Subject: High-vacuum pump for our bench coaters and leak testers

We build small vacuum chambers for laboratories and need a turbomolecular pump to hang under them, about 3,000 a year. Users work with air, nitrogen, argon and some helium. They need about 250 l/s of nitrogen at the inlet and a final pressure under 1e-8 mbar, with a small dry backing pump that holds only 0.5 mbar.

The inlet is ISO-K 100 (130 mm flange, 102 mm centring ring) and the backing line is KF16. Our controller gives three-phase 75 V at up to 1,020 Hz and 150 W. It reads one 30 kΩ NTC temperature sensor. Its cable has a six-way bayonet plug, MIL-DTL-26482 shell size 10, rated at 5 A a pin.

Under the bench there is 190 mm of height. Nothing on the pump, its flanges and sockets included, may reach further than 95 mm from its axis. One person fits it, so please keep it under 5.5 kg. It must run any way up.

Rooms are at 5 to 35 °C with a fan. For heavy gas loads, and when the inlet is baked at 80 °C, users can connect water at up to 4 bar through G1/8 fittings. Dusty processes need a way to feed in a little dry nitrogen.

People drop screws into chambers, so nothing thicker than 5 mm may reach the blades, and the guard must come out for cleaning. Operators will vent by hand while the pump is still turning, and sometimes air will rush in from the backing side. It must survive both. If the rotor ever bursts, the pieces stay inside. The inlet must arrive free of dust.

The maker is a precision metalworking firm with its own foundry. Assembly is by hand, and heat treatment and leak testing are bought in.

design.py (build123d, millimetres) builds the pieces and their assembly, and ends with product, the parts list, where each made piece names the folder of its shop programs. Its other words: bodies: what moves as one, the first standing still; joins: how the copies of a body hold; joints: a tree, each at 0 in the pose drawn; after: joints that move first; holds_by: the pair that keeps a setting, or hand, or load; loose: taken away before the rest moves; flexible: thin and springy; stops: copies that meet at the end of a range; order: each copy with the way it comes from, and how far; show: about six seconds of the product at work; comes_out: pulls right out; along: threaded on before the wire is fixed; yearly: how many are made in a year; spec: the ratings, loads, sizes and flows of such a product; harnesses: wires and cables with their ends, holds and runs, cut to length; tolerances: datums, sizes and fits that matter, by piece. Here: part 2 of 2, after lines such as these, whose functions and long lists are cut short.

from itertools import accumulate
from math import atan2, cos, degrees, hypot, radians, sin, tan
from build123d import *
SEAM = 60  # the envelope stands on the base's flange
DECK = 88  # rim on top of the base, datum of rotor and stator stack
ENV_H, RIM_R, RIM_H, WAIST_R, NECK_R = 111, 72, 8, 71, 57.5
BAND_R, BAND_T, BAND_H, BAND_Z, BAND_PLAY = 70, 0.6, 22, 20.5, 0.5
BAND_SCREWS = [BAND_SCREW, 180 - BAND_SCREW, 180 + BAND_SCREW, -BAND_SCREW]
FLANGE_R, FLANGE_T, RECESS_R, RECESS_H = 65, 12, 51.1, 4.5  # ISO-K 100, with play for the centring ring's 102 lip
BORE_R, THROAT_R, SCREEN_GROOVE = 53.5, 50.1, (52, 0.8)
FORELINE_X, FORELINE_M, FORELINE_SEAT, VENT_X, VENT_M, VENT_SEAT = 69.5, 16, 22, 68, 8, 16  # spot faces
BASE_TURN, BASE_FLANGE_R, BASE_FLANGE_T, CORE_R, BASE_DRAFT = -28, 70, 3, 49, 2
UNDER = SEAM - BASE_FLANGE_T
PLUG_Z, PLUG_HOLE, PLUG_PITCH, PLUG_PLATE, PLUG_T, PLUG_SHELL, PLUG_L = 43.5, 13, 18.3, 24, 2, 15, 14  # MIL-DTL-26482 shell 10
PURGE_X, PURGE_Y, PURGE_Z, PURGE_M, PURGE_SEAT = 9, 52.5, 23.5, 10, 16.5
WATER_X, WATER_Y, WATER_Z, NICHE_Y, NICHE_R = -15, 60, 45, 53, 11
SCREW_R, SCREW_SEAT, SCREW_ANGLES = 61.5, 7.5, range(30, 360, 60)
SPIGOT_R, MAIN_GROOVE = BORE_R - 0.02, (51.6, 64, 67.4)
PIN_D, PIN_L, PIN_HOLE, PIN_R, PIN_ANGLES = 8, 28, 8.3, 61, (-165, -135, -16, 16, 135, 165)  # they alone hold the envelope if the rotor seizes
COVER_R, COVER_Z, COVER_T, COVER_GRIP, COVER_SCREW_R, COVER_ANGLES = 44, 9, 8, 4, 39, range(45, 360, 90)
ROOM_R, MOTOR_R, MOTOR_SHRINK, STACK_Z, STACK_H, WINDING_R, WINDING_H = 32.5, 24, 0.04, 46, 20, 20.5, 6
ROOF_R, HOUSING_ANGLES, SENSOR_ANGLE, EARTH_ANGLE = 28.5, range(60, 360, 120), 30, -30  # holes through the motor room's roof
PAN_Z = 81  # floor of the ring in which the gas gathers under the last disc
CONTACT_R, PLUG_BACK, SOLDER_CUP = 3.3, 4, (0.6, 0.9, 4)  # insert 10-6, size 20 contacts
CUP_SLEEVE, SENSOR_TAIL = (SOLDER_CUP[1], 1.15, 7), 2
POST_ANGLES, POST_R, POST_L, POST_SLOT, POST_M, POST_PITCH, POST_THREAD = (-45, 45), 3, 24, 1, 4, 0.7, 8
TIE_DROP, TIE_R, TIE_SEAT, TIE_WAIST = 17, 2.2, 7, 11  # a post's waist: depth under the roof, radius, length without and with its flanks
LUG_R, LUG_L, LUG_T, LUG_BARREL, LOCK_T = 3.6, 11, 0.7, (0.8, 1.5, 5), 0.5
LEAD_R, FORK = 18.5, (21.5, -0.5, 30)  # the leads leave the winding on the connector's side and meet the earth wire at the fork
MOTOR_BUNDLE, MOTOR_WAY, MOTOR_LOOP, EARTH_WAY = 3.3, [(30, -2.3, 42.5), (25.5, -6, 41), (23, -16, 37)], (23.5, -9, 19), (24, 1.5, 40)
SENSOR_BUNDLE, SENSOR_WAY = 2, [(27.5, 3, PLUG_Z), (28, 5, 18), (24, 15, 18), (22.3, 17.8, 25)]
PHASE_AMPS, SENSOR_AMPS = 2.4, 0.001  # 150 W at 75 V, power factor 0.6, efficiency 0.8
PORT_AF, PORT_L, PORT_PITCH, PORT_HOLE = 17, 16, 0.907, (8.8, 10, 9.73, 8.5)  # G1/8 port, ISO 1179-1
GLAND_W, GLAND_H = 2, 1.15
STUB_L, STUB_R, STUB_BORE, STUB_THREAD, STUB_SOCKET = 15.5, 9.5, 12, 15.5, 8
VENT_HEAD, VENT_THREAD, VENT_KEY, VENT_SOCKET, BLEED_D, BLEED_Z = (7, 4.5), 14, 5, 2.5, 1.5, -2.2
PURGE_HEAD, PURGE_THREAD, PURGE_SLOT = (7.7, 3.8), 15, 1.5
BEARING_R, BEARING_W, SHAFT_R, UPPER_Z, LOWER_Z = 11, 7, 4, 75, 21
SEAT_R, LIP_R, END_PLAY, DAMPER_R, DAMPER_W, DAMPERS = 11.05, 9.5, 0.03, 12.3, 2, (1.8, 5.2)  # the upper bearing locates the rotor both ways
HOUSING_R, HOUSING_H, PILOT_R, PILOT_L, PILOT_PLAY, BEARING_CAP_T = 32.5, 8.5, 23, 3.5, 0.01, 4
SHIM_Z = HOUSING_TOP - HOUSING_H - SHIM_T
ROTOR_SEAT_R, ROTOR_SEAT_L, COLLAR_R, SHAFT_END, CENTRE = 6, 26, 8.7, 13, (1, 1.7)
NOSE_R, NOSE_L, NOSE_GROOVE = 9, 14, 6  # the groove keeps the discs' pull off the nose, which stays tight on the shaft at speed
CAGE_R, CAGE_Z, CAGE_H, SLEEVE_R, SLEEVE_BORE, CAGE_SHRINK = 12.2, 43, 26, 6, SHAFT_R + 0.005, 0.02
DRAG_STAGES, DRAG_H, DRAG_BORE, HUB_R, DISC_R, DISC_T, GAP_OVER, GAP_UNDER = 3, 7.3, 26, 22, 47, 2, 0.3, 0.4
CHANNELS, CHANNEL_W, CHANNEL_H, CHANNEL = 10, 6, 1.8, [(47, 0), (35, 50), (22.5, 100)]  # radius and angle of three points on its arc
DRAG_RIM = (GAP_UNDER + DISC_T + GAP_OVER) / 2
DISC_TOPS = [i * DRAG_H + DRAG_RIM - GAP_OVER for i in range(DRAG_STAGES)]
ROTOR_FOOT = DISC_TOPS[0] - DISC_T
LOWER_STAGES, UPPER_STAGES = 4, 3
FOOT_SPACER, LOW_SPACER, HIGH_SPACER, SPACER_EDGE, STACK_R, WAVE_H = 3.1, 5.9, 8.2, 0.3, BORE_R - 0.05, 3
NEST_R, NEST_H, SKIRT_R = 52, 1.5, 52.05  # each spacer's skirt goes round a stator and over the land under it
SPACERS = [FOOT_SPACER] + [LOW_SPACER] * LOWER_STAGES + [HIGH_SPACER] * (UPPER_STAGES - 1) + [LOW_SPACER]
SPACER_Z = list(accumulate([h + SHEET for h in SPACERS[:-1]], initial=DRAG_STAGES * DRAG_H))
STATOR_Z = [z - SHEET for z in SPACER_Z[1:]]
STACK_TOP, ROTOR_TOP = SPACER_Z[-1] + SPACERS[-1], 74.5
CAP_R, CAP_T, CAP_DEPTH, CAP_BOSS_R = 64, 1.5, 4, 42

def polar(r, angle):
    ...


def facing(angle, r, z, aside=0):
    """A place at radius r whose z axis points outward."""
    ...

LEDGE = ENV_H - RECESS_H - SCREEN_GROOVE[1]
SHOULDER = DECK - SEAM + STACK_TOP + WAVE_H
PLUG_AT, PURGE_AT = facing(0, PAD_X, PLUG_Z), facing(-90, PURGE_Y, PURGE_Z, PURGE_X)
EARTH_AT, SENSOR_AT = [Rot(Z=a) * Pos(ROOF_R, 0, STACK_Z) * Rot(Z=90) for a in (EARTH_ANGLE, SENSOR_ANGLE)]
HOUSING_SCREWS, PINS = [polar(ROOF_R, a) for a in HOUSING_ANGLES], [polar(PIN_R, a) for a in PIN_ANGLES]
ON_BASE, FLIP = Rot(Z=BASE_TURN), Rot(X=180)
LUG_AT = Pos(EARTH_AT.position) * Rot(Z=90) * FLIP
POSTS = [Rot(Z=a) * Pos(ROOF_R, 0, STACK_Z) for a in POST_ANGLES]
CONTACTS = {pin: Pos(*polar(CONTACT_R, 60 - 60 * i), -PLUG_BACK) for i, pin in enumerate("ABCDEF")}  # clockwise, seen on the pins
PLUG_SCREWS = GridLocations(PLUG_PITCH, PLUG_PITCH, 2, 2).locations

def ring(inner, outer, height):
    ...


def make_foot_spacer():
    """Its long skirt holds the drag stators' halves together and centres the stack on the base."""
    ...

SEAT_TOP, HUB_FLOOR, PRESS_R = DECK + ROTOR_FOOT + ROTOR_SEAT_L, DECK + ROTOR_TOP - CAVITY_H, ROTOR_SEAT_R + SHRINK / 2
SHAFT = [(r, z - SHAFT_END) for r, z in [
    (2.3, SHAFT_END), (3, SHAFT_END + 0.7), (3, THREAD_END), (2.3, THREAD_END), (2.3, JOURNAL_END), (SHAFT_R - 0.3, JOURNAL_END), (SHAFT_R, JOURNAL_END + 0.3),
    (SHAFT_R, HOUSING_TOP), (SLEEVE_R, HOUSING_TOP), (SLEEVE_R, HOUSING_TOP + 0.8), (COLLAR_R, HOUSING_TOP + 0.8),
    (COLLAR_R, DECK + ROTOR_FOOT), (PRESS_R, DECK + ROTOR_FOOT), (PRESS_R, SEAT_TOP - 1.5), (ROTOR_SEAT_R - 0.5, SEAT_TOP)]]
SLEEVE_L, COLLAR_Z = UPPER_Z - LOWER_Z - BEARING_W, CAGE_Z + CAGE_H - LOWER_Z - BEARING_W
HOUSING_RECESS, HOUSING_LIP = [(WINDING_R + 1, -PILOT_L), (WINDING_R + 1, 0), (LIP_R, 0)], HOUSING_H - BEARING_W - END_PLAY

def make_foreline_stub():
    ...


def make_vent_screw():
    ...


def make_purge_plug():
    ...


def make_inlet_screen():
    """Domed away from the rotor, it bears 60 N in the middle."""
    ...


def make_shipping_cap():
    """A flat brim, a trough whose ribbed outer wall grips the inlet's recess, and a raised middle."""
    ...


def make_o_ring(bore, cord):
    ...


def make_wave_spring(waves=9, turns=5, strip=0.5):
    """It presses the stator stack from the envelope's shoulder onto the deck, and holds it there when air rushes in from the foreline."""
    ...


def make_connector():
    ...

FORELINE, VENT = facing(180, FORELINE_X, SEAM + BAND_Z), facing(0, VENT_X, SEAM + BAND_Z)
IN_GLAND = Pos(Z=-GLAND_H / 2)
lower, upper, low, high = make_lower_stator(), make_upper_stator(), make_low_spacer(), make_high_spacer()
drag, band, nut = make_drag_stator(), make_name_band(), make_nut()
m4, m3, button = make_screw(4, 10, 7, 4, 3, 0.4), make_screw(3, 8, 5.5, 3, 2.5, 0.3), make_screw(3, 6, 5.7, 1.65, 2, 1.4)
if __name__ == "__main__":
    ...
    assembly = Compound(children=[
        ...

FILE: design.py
        *[ON_BASE * Pos(*polar(COVER_SCREW_R, a), COVER_Z - COVER_GRIP) * FLIP * m4 for a in COVER_ANGLES],  # Carrier screw, thread lock
        *[Pos(Z=DECK + (i + 0.5) * DRAG_H) * Rot(Z=a) * drag for i in range(DRAG_STAGES) for a in (0, 180)],  # Drag stator
        *[ON_BASE * Pos(*pin, SEAM - PIN_L / 2) * ring(0, PIN_D / 2 + 0.005, PIN_L) for pin in PINS],  # Dowel
        *[Pos(Z=DECK + z) * Rot(Z=a) * lower for z in STATOR_Z[:LOWER_STAGES] for a in (0, 180)],  # Lower stator
        *[Pos(Z=DECK + z) * Rot(Z=a) * upper for z in STATOR_Z[LOWER_STAGES:] for a in (0, 180)],  # Upper stator
        Pos(Z=DECK + SPACER_Z[0]) * make_foot_spacer(),  # Foot spacer-1
        *[Pos(Z=DECK + z) * low for z, h in zip(SPACER_Z, SPACERS) if h == LOW_SPACER],  # Low spacer
        *[Pos(Z=DECK + z) * high for z, h in zip(SPACER_Z, SPACERS) if h == HIGH_SPACER],  # High spacer
        Pos(Z=DECK + STACK_TOP) * make_wave_spring(),  # Wave spring-1
        Pos(Z=sum(MAIN_GROOVE[1:]) / 2) * make_o_ring(103, 2.5),  # Envelope O-ring-1
        *[ON_BASE * Pos(*polar(SCREW_R, a), UNDER) * FLIP * m4 for a in SCREW_ANGLES],  # Envelope screw, thread lock
        FORELINE * make_foreline_stub(),  # Foreline stub-1
        FORELINE * IN_GLAND * make_o_ring(FORELINE_M, 1.5),  # Foreline O-ring-1
        VENT * make_vent_screw(),  # Vent screw-1
        VENT * IN_GLAND * make_o_ring(VENT_M, 1.5),  # Vent O-ring-1
        ON_BASE * PURGE_AT * make_purge_plug(),  # Purge plug-1
        ON_BASE * PURGE_AT * IN_GLAND * make_o_ring(PURGE_M, 1.5),  # Purge O-ring-1
        ON_BASE * PLUG_AT * make_connector(),  # Connector-1
        *[ON_BASE * PLUG_AT * place * FLIP * ring(*CUP_SLEEVE) for place in CONTACTS.values()],  # Shrink sleeve
        ON_BASE * PLUG_AT * IN_GLAND * make_o_ring(PLUG_HOLE, 1.5),  # Connector O-ring-1
        *[ON_BASE * PLUG_AT * place * Pos(Z=PLUG_T) * m3 for place in PLUG_SCREWS],  # Connector screw, thread lock
        *[Pos(Z=SEAM + BAND_Z) * Rot(Z=a) * band for a in (0, 180)],  # Name band
        *[facing(a, BAND_R + BAND_T, SEAM + BAND_Z) * button for a in BAND_SCREWS],  # Band screw, thread lock
        Pos(Z=SEAM + LEDGE) * make_inlet_screen(),  # Inlet screen-1
        Pos(Z=SEAM + ENV_H) * make_shipping_cap(),  # Shipping cap-1
    ])

UP, DOWN, LAND = [0, 0, 1], [0, 0, -1], (THROAT_R + NEST_R) / 2
BEARING = {"bought": "hybrid deep-groove ball bearing 608, 8 x 22 x 7, class P4, Si3N4 balls, PEEK cage, PFPE vacuum grease, 75000 rpm", "material": "stainless steel 440C", "finish": "stainless steel"}


def made(name, material, finish, **more):
    return {name: {"folder": name.lower().replace(" ", "_"), "material": material, "finish": finish, **more}}


def fkm(size):
    return {"bought": f"ORING {size}", "material": "rubber FKM"}


def stainless(size):
    return {"bought": size, "material": "stainless steel 304", "finish": "stainless steel"}


def copies(name, count):
    return [f"{name}-{i + 1}" for i in range(count)]


def outward(angle):
    return [*polar(1, angle), 0]


def on_base(*point):
    return list(Vector(point).rotate(Axis.Z, BASE_TURN))


def thread(male, d, place, length, pitch=1):
    return {"male": male, "d": d, "pitch": pitch, "from": list(place.position), "to": list((place * Pos(Z=-length)).position)}


def fit(r, z, size):
    return {"at": [0, r, z], "size": size}


def level(r, z, place):
    return {"at": [0, r, z], "place": place}


def put(way, travel, *names):
    return {"put": list(names), "from": way, "travel": travel}


def solder_cups(letters):
    mouths = {pin: (ON_BASE * PLUG_AT * CONTACTS[pin] * Pos(Z=-SOLDER_CUP[2])).position for pin in letters}
    return {"on": "Connector-1", "by": "solder", "at": list(sum(mouths.values(), Vector()) / len(mouths)), "out": on_base(-1, 0, 0),
            "pins": {pin: list(mouth) for pin, mouth in mouths.items()}, "amps": 5, "mm2": 0.6}


def tie(post, aside, along):
    """An ETFE tie, drawn tight once the connector is screwed on."""
    return {"tie": f"Tie post-{post}", "at": on_base(*(POSTS[post - 1] * Pos(0, aside, -TIE_DROP)).position), "along": along, "after": "Connector screw, thread lock-1"}


def stack_steps():
    spacers = ["Foot spacer-1", *copies("Low spacer", LOWER_STAGES), *copies("High spacer", UPPER_STAGES - 1), f"Low spacer-{LOWER_STAGES + 1}"]
    halves = copies("Lower stator", 2 * LOWER_STAGES) + copies("Upper stator", 2 * UPPER_STAGES)
    steps = [put(outward(180 * i), 70, name) for i, name in enumerate(copies("Drag stator", 2 * DRAG_STAGES))]
    for ring_name, rear, front in zip(spacers, halves[::2], halves[1::2]):
        steps += [put(UP, 80, ring_name), put([0, 1, 0], 60, rear), put([0, -1, 0], 60, front)]
    return steps + [put(UP, 30, spacers[-1]), put(UP, 30, "Wave spring-1")]


product = {
    "name": "Turbomolecular pump",
    "yearly": 3000,
    "pieces": {
        **made("Envelope", "aluminium A356", "cast aluminium", threads=[thread(False, FORELINE_M, facing(180, FORELINE_X, BAND_Z), 16), thread(False, VENT_M, facing(0, VENT_X, BAND_Z), 14)]),
        **made("Base", "aluminium A356", "cast aluminium", threads=[thread(False, PURGE_M, PURGE_AT, PURGE_THREAD + 2)]),
        **made("Water tube", "stainless steel 304", "stainless steel"),
        **made("Water port", "stainless steel 304", "stainless steel", threads=[thread(False, PORT_HOLE[2], Pos(), PORT_HOLE[3], PORT_PITCH)]),
        **made("Rotor", "aluminium 7075-T6", "aluminium"),
        **made("Shaft", "stainless steel 420", "stainless steel"),
        **made("Motor sleeve", "stainless steel 420", "stainless steel"),
        **made("Preload cup", "stainless steel 304", "stainless steel"),
        **made("Preload spring", "stainless steel 304", "stainless steel"),
        **made("Bearing carrier", "aluminium 6061-T6", "aluminium"),
        **made("Bearing housing", "aluminium 6061-T6", "aluminium"),
        **made("Bearing cap", "stainless steel 420", "stainless steel"),
        **made("Shim", "stainless steel 304", "stainless steel"),
        **made("Drag stator", "aluminium 6061-T6", "aluminium"),
        **made("Lower stator", "stainless steel 304", "stainless steel"),
        **made("Upper stator", "stainless steel 304", "stainless steel"),
        **made("Foot spacer", "aluminium 6061-T6", "aluminium"),
        **made("Low spacer", "aluminium 6061-T6", "aluminium"),
        **made("High spacer", "aluminium 6061-T6", "aluminium"),
        **made("Foreline stub", "stainless steel 304", "stainless steel", threads=[thread(True, FORELINE_M, Pos(), STUB_THREAD)]),  # twelve turns, set in thread lock
        **made("Vent screw", "stainless steel 17-4PH", "stainless steel", threads=[thread(True, VENT_M, Pos(), VENT_THREAD)]),
        **made("Purge plug", "stainless steel 304", "stainless steel", threads=[thread(True, PURGE_M, Pos(), PURGE_THREAD)]),
        **made("Name band", "stainless steel 304", "stainless steel"),
        **made("Inlet screen", "stainless spring steel 301", "stainless steel", flexible=True),
        **made("Shipping cap", "LDPE", "#f03c3c plastic", flexible=True),
        **made("Tie post", "stainless steel 304", "stainless steel", threads=[thread(True, POST_M, Pos(), POST_THREAD, POST_PITCH)]),  # set in thread lock
        **made("Lead liner", "PTFE", "white plastic"),
        # Fuse, current limit and the cut-out at 60 C belong to the separate controller
        "Motor stator": {"bought": "frameless induction motor stator 48 x 20, three-phase 75 V 150 W 60000 rpm, vacuum potted", "material": "steel", "finish": "copper", "grams": 250},
        "Motor cage": {"bought": "squirrel cage rotor 24.4 x 26 of the frameless motor", "material": "steel", "finish": "steel", "grams": 70},
        "Thermistor": {"bought": "NTC thermistor 30 k, probe 3.2 x 25", "material": "stainless steel 304", "finish": "stainless steel", "grams": 1},
        "Connector": {"bought": "hermetic power socket MIL-DTL-26482 10-6, square flange, six pins 5 A", "material": "stainless steel 304", "finish": "stainless steel", "grams": 18},
        "Wave spring": {"bought": "nested wave spring 101 x 106 x 0.5, five turns, nine waves, strip of 1700 MPa, free height 4.5, 1170 N at 3", "flexible": True,
                    "material": "stainless spring steel 301", "finish": "stainless steel", "grams": 16},
        "Rotor spring washer": {**stainless("conical spring washer DIN 6796 M6"), "grams": 1.4},
        "Earth lug": {"bought": "crimp ring terminal M4, 0.5 to 1 mm2, uninsulated, nickel-plated", "material": "copper", "finish": "nickel", "grams": 0.5},
        "Shrink sleeve": {"bought": "PVDF heat-shrink sleeve 2.4 x 7", "material": "PVDF", "finish": "black plastic", "grams": 0.02},
        "Earth lock washer": {**stainless("serrated safety washer 4.3 x 7 x 0.5"), "grams": 0.1},
        "Bearing inner ring": {**BEARING, "grams": 4}, "Bearing outer ring": {**BEARING, "grams": 7},
        "Damping ring": fkm("22x1.5"), "Carrier O-ring": fkm("65x2"), "Envelope O-ring": fkm("103x2.5"), "Foreline O-ring": fkm("16x1.5"),
        "Vent O-ring": fkm("8x1.5"), "Purge O-ring": fkm("10x1.5"), "Connector O-ring": fkm("13x1.5"),
        "Envelope screw, thread lock": stainless("ISO4762 M4x10"), "Carrier screw, thread lock": stainless("ISO4762 M4x10"),
        "Connector screw, thread lock": stainless("ISO4762 M3x8"), "Band screw, thread lock": stainless("ISO7380 M3x6"),
        "Shaft nut, thread lock": stainless("ISO4032 M6"), "Rotor nut": stainless("ISO4032 M6"),  # both tightened to 2 Nm
        "Housing screw, thread lock": stainless("ISO4762 M4x40"), "Earth screw": stainless("ISO4762 M4x10"), "Shaft washer": stainless("ISO7089 M6"), "Dowel": {"bought": "ISO8734 8x28", "material": "stainless steel 420", "finish": "stainless steel"},
        "Balance screw, thread lock": stainless("ISO4026 M3x3"),  # as many and where the balancing machine asks; one a plane is drawn
    },
    "bodies": {
        "frame": ["Base-1"],
        "rotor": ["Rotor-1", "Shaft-1", "Rotor spring washer-1", "Rotor nut-1", "Motor sleeve-1", "Motor cage-1", *copies("Bearing inner ring", 2), "Shaft washer-1", "Shaft nut, thread lock-1",
                  *copies("Balance screw, thread lock", 2)],
        "vent screw": ["Vent screw-1"],
        "cap": ["Shipping cap-1"],
    },
    "joins": [
        *[[name, "Water tube-1", "braze"] for name in copies("Water port", 2)],  # nickel filler, which outlasts the pour
        *[["Base-1", name, "overmould"] for name in ["Water tube-1", *copies("Water port", 2)]],  # cast in
        ["Shaft-1", "Rotor-1", "press"], ["Motor sleeve-1", "Motor cage-1", "press"], ["Motor stator-1", "Base-1", "press"],  # shrunk, warm over chilled
        *[[name, "Base-1", "press"] for name in copies("Dowel", len(PINS))],  # m6 in a reamed hole
        ["Inlet screen-1", "Envelope-1", "snap"],
        ["Thermistor-1", "Base-1", "glue"],
        *[[name, "Connector-1", "press"] for name in copies("Shrink sleeve", len(CONTACTS))],  # shrunk over cup and wire
    ],
    "joints": [
        {"name": "spin", "type": "hinge", "on": "frame", "moves": "rotor", "at": [0, 0, UPPER_Z], "axis": UP},
        {"name": "vent", "type": "screw", "on": "frame", "moves": "vent screw", "at": list(VENT.position), "axis": [1, 0, 0], "pitch": 1, "range": [0, 360 * VENT_THREAD], "comes_out": True,
         "holds_by": ["Vent O-ring-1", "Vent screw-1"]},  # the squeezed ring keeps it shut; one turn opens the bleed
        {"name": "uncap", "type": "slide", "on": "frame", "moves": "cap", "at": [0, 0, SEAM + ENV_H], "axis": UP, "range": [0, 90], "loose": True},
    ],
    "stops": [{"joint": "vent", "at": 0, "between": ["Vent screw-1", "Envelope-1"]}],
    # The separate controller feeds the connector through its own cable; phases and thermistor part at the liner's mouth, each into a loop of its own
    "harnesses": [
        {"name": "Motor", "after": "Connector O-ring-1",
         "ends": {"socket": solder_cups("BCDE"),
                  "stator": {"on": "Motor stator-1", "by": "lead", "at": on_base(LEAD_R, 0, STACK_Z - WINDING_H), "out": DOWN, "row": on_base(0, 1, 0), "pitch": 1.5},
                  "earth": {"on": "Earth screw-1", "drawn": "Earth lug-1", "by": "ring M4", "at": on_base(*(LUG_AT * Pos(LUG_L, 0, LUG_BARREL[1])).position), "out": on_base(0, 1, 0)}},
         "holds": {"tie": tie(1, TIE_R + MOTOR_BUNDLE / 2, DOWN), "fork": {"at": on_base(*FORK), "along": on_base(-0.3, 0.1, 1)}},  # the fork is bound with PTFE lacing tape
         "runs": [{"via": ["socket", 52, *[on_base(*p) for p in MOTOR_WAY], "tie"], "cover": "twisted", "dressed": True},
                  {"via": ["tie", 31, on_base(*MOTOR_LOOP), "fork"], "cover": "twisted"}, ["fork", 11, "stator"], ["fork", 19, on_base(*EARTH_WAY), "earth"]],
         "wires": [["U", "socket.B", "stator.1", "AWG20 PTFE brown", PHASE_AMPS], ["V", "socket.C", "stator.2", "AWG20 PTFE black", PHASE_AMPS],
                   ["W", "socket.D", "stator.3", "AWG20 PTFE grey", PHASE_AMPS], ["PE", "socket.E", "earth.1", "AWG20 PTFE green-yellow"]]},
        {"name": "Thermistor", "after": "Connector O-ring-1",
         "ends": {"socket": solder_cups("AF"),
                  "probe": {"on": "Thermistor-1", "by": "lead", "at": on_base(*(SENSOR_AT * Pos(Z=-SENSOR_TAIL)).position), "out": DOWN, "row": on_base(1, 0, 0), "pitch": 1.1}},
         "holds": {"tie": tie(2, -TIE_R - SENSOR_BUNDLE / 2, UP)},
         "runs": [{"via": ["socket", 74, *[on_base(*p) for p in SENSOR_WAY], "tie", 16, "probe"], "cover": "twisted", "dressed": True}],
         "wires": [["NTC1", "socket.A", "probe.1", "AWG24 PTFE white", SENSOR_AMPS], ["NTC2", "socket.F", "probe.2", "AWG24 PTFE white", SENSOR_AMPS]]},
    ],
    "order": [
        {"put": ["Water tube-1"]},
        put(outward(BASE_TURN - 90), 20, "Water port-1"), put(outward(BASE_TURN + 90), 20, "Water port-2"),
        put(UP, 100, "Base-1"),  # poured round the water loop
        put(UP, 45, *copies("Dowel", len(PINS))),
        *[put(DOWN, 90, name) for name in ("Motor stator-1", "Thermistor-1", "Earth lug-1", "Earth lock washer-1", "Earth screw-1")],  # the lug comes crimped on its wire
        put(DOWN, 90, *copies("Tie post", 2)), put(outward(BASE_TURN), 45, "Lead liner-1"),
        put(outward(BASE_TURN), 30, "Connector O-ring-1"),
        # The leads are led out through liner and O-ring, soldered and sleeved with the connector 45 mm off its pad, then drawn back into their loops
        {"group": "connector", "steps": [{"put": ["Connector-1"]}, put(outward(BASE_TURN + 180), 10, *copies("Shrink sleeve", len(CONTACTS)))]},
        *[put(outward(BASE_TURN), 30, *names) for names in (["@connector"], copies("Connector screw, thread lock", 4))],
        {"group": "housing", "steps": [{"put": ["Bearing housing-1"]}, put(UP, 20, "Damping ring-1"), put(UP, 20, "Damping ring-2")]},
        {"group": "cage", "steps": [{"put": ["Motor sleeve-1"]}, put(DOWN, 50, "Motor cage-1")]},
        # The whole spindle is built on the bench and balanced in its own bearings to 0.13 g mm a plane; nothing on it is moved after that
        {"group": "spindle", "steps": [
            {"put": ["Rotor-1"]}, put(DOWN, 60, "Shaft-1"), put(UP, 40, "Rotor spring washer-1"), put(UP, 40, "Rotor nut-1"),
            put(DOWN, 80, "Bearing cap-1"), put(DOWN, 80, "Bearing inner ring-1", "Bearing outer ring-1"), put(DOWN, 80, "@housing"), put(DOWN, 80, "@cage"),
            put(DOWN, 40, "Bearing inner ring-2", "Bearing outer ring-2"), put(DOWN, 40, "Shaft washer-1"), put(DOWN, 40, "Shaft nut, thread lock-1"),
            put(outward(0), 40, *copies("Balance screw, thread lock", 2))]},
        put(UP, 20, "Shim-1"), put(UP, 90, "@spindle"),  # led by two rods that are screwed into the bearing cap
        put(DOWN, 90, *copies("Housing screw, thread lock", 3)),
        {"group": "carrier", "steps": [{"put": ["Bearing carrier-1"]}, *[put(UP, 40, name) for name in ("Preload spring-1", "Preload cup-1", "Damping ring-3", "Damping ring-4", "Carrier O-ring-1")]]},
        put(DOWN, 40, "@carrier"), put(DOWN, 30, *copies("Carrier screw, thread lock", 4)),
        put(UP, 110, "Envelope O-ring-1"),
        *stack_steps(),
        put(UP, 120, "Envelope-1"), put(DOWN, 80, *copies("Envelope screw, thread lock", 6)),
        *[put(outward(a), 30, f"{name}-1") for a, names in ((180, ("Foreline O-ring", "Foreline stub")), (0, ("Vent O-ring", "Vent screw")), (BASE_TURN - 90, ("Purge O-ring", "Purge plug"))) for name in names],
        put([0, 1, 0], 70, "Name band-1"), put([0, -1, 0], 70, "Name band-2"),
        *[put(outward(a), 20, f"Band screw, thread lock-{i + 1}") for i, a in enumerate(BAND_SCREWS)],
        put(UP, 20, "Inlet screen-1"), put(UP, 20, "Shipping cap-1"),
    ],
    "show": [{"move": {"uncap": 90}, "seconds": 1.2}, {"move": {"spin": 720}, "seconds": 4, "steady": True}, {"move": {"vent": 360}, "seconds": 0.8}],
    "tolerances": {
        "Envelope": {"datums": [[0, RIM_R - 3, 0], [0, BORE_R, RIM_H]], "features": [fit(BORE_R, RIM_H, "H7"), fit(RECESS_R, ENV_H - 2, [0, 0.1]), level(LAND, SHOULDER, 0.05)]},
        "Base": {"datums": [[0, LAND, DECK], [0, SPIGOT_R, PAN_Z]],
                 "features": [fit(SPIGOT_R, PAN_Z, "h7"), fit(NEST_R, DECK - 1, "h8"), fit(PILOT_R, SHIM_Z - 2, "H7"), fit(MOTOR_R, STACK_Z + 5, "H7"), fit(ROOM_R, COVER_Z + 3, "H7"),
                              level(ROOF_R, SHIM_Z, 0.02), level(BASE_FLANGE_R - 3, SEAM, 0.05), *[{"at": [*pin, SEAM - 5], "size": "JS6", "position": 0.1} for pin in PINS],
                              *[{"at": list((PURGE_AT * Pos(r, 0, z)).position), "place": 0.03} for r, z in ((PURGE_SEAT / 2 - 0.5, 0), (PURGE_M / 2 + 1, -GLAND_H))]]},
        "Rotor": {"datums": [[0, COLLAR_R - 1, ROTOR_FOOT]],
                  "features": [fit(ROTOR_SEAT_R, NOSE_L / 2, "H5"), *[level(DISC_R - 5, z, 0.02) for top in DISC_TOPS for z in (top - DISC_T, top)][1:]]},
        "Shaft": {"datums": [[0, SLEEVE_R - 1, SHAFT[7][1]]],
                  "features": [fit(PRESS_R, SHAFT[-1][1] - 10, [-0.005, 0]), level(COLLAR_R - 1, SHAFT[-3][1], 0.02), *[fit(SHAFT_R, z + 3 - SHAFT_END, "js5") for z in (LOWER_Z, UPPER_Z)]]},
        "Motor sleeve": {"datums": [[0, SLEEVE_R - 1, 0]], "features": [fit(SLEEVE_R + CAGE_SHRINK, COLLAR_Z - 10, "h5"), fit(SLEEVE_BORE, 2, "H6"), level(SLEEVE_R - 1, SLEEVE_L, 0.01)]},
        "Bearing housing": {"datums": [[0, ROOF_R, HOUSING_H]],
                            "features": [level(ROOF_R, 0, 0.02), level(LIP_R + 0.7, HOUSING_LIP, 0.02), fit(PILOT_R - PILOT_PLAY, -1.5, "h6"), fit(SEAT_R, HOUSING_H - BEARING_W / 2, "H7")]},
        "Bearing carrier": {"datums": [[0, COVER_SCREW_R, 0]], "features": [fit(ROOM_R - PILOT_PLAY, 2, "h6"), fit(SEAT_R, LOWER_Z - COVER_Z + BEARING_W / 2, "H7")]},
        "Drag stator": {"datums": [[LAND, 0, -DRAG_H / 2]],
                        "features": [{"at": [LAND, 0, DRAG_H / 2], "place": 0.015}, {"at": [NEST_R, 0, 0], "size": "h8"},
                                     *[{"at": [*polar(THROAT_R - 1, -180 / CHANNELS), side * (DRAG_H / 2 - DRAG_RIM)], "place": 0.02} for side in (-1, 1)]]},
        **{f"{name} spacer": {"datums": [[0, LAND, 0]], "features": [level(LAND, h, 0.02), fit(r, 0, "h7"), fit(NEST_R, h - 1, "h8"), fit(SKIRT_R, -0.5, "H8")]}
           for name, h, r in (("Foot", FOOT_SPACER, SPIGOT_R), ("Low", LOW_SPACER, STACK_R), ("High", HIGH_SPACER, STACK_R))},
    },
    "spec": {
        "size": [None, None, SEAM + ENV_H + CAP_T], "grams": 4880, "rpm": 60000, "volts": 75, "watts": 150, "mbar": 1e-8, "bake_c": 80, "range_c": [5, 35],
        "vacuum": ["Envelope-1", "Base-1", "Bearing carrier-1", "Foreline stub-1"],
        "mates": [["Envelope-1", "ISO-K100 flange", [0, 0, SEAM + ENV_H], UP], ["Foreline stub-1", "KF16 flange", [-FORELINE_X - STUB_L, 0, SEAM + BAND_Z], [-1, 0, 0]],
                  *[[name, "G1/8"] for name in copies("Water port", 2)]],
        "flows": [{"of": "nitrogen", "bar": 0.01, "in": [0, 0, SEAM + LEDGE - 1], "out": [-FORELINE_X - STUB_L + 4, 0, SEAM + BAND_Z]},  # under vacuum throughout
                  {"of": "water", "bar": 4, "in": on_base(WATER_X, 3 - WATER_Y, WATER_Z), "out": on_base(WATER_X, WATER_Y - 3, WATER_Z), "bore": 3.5}],
    },
}
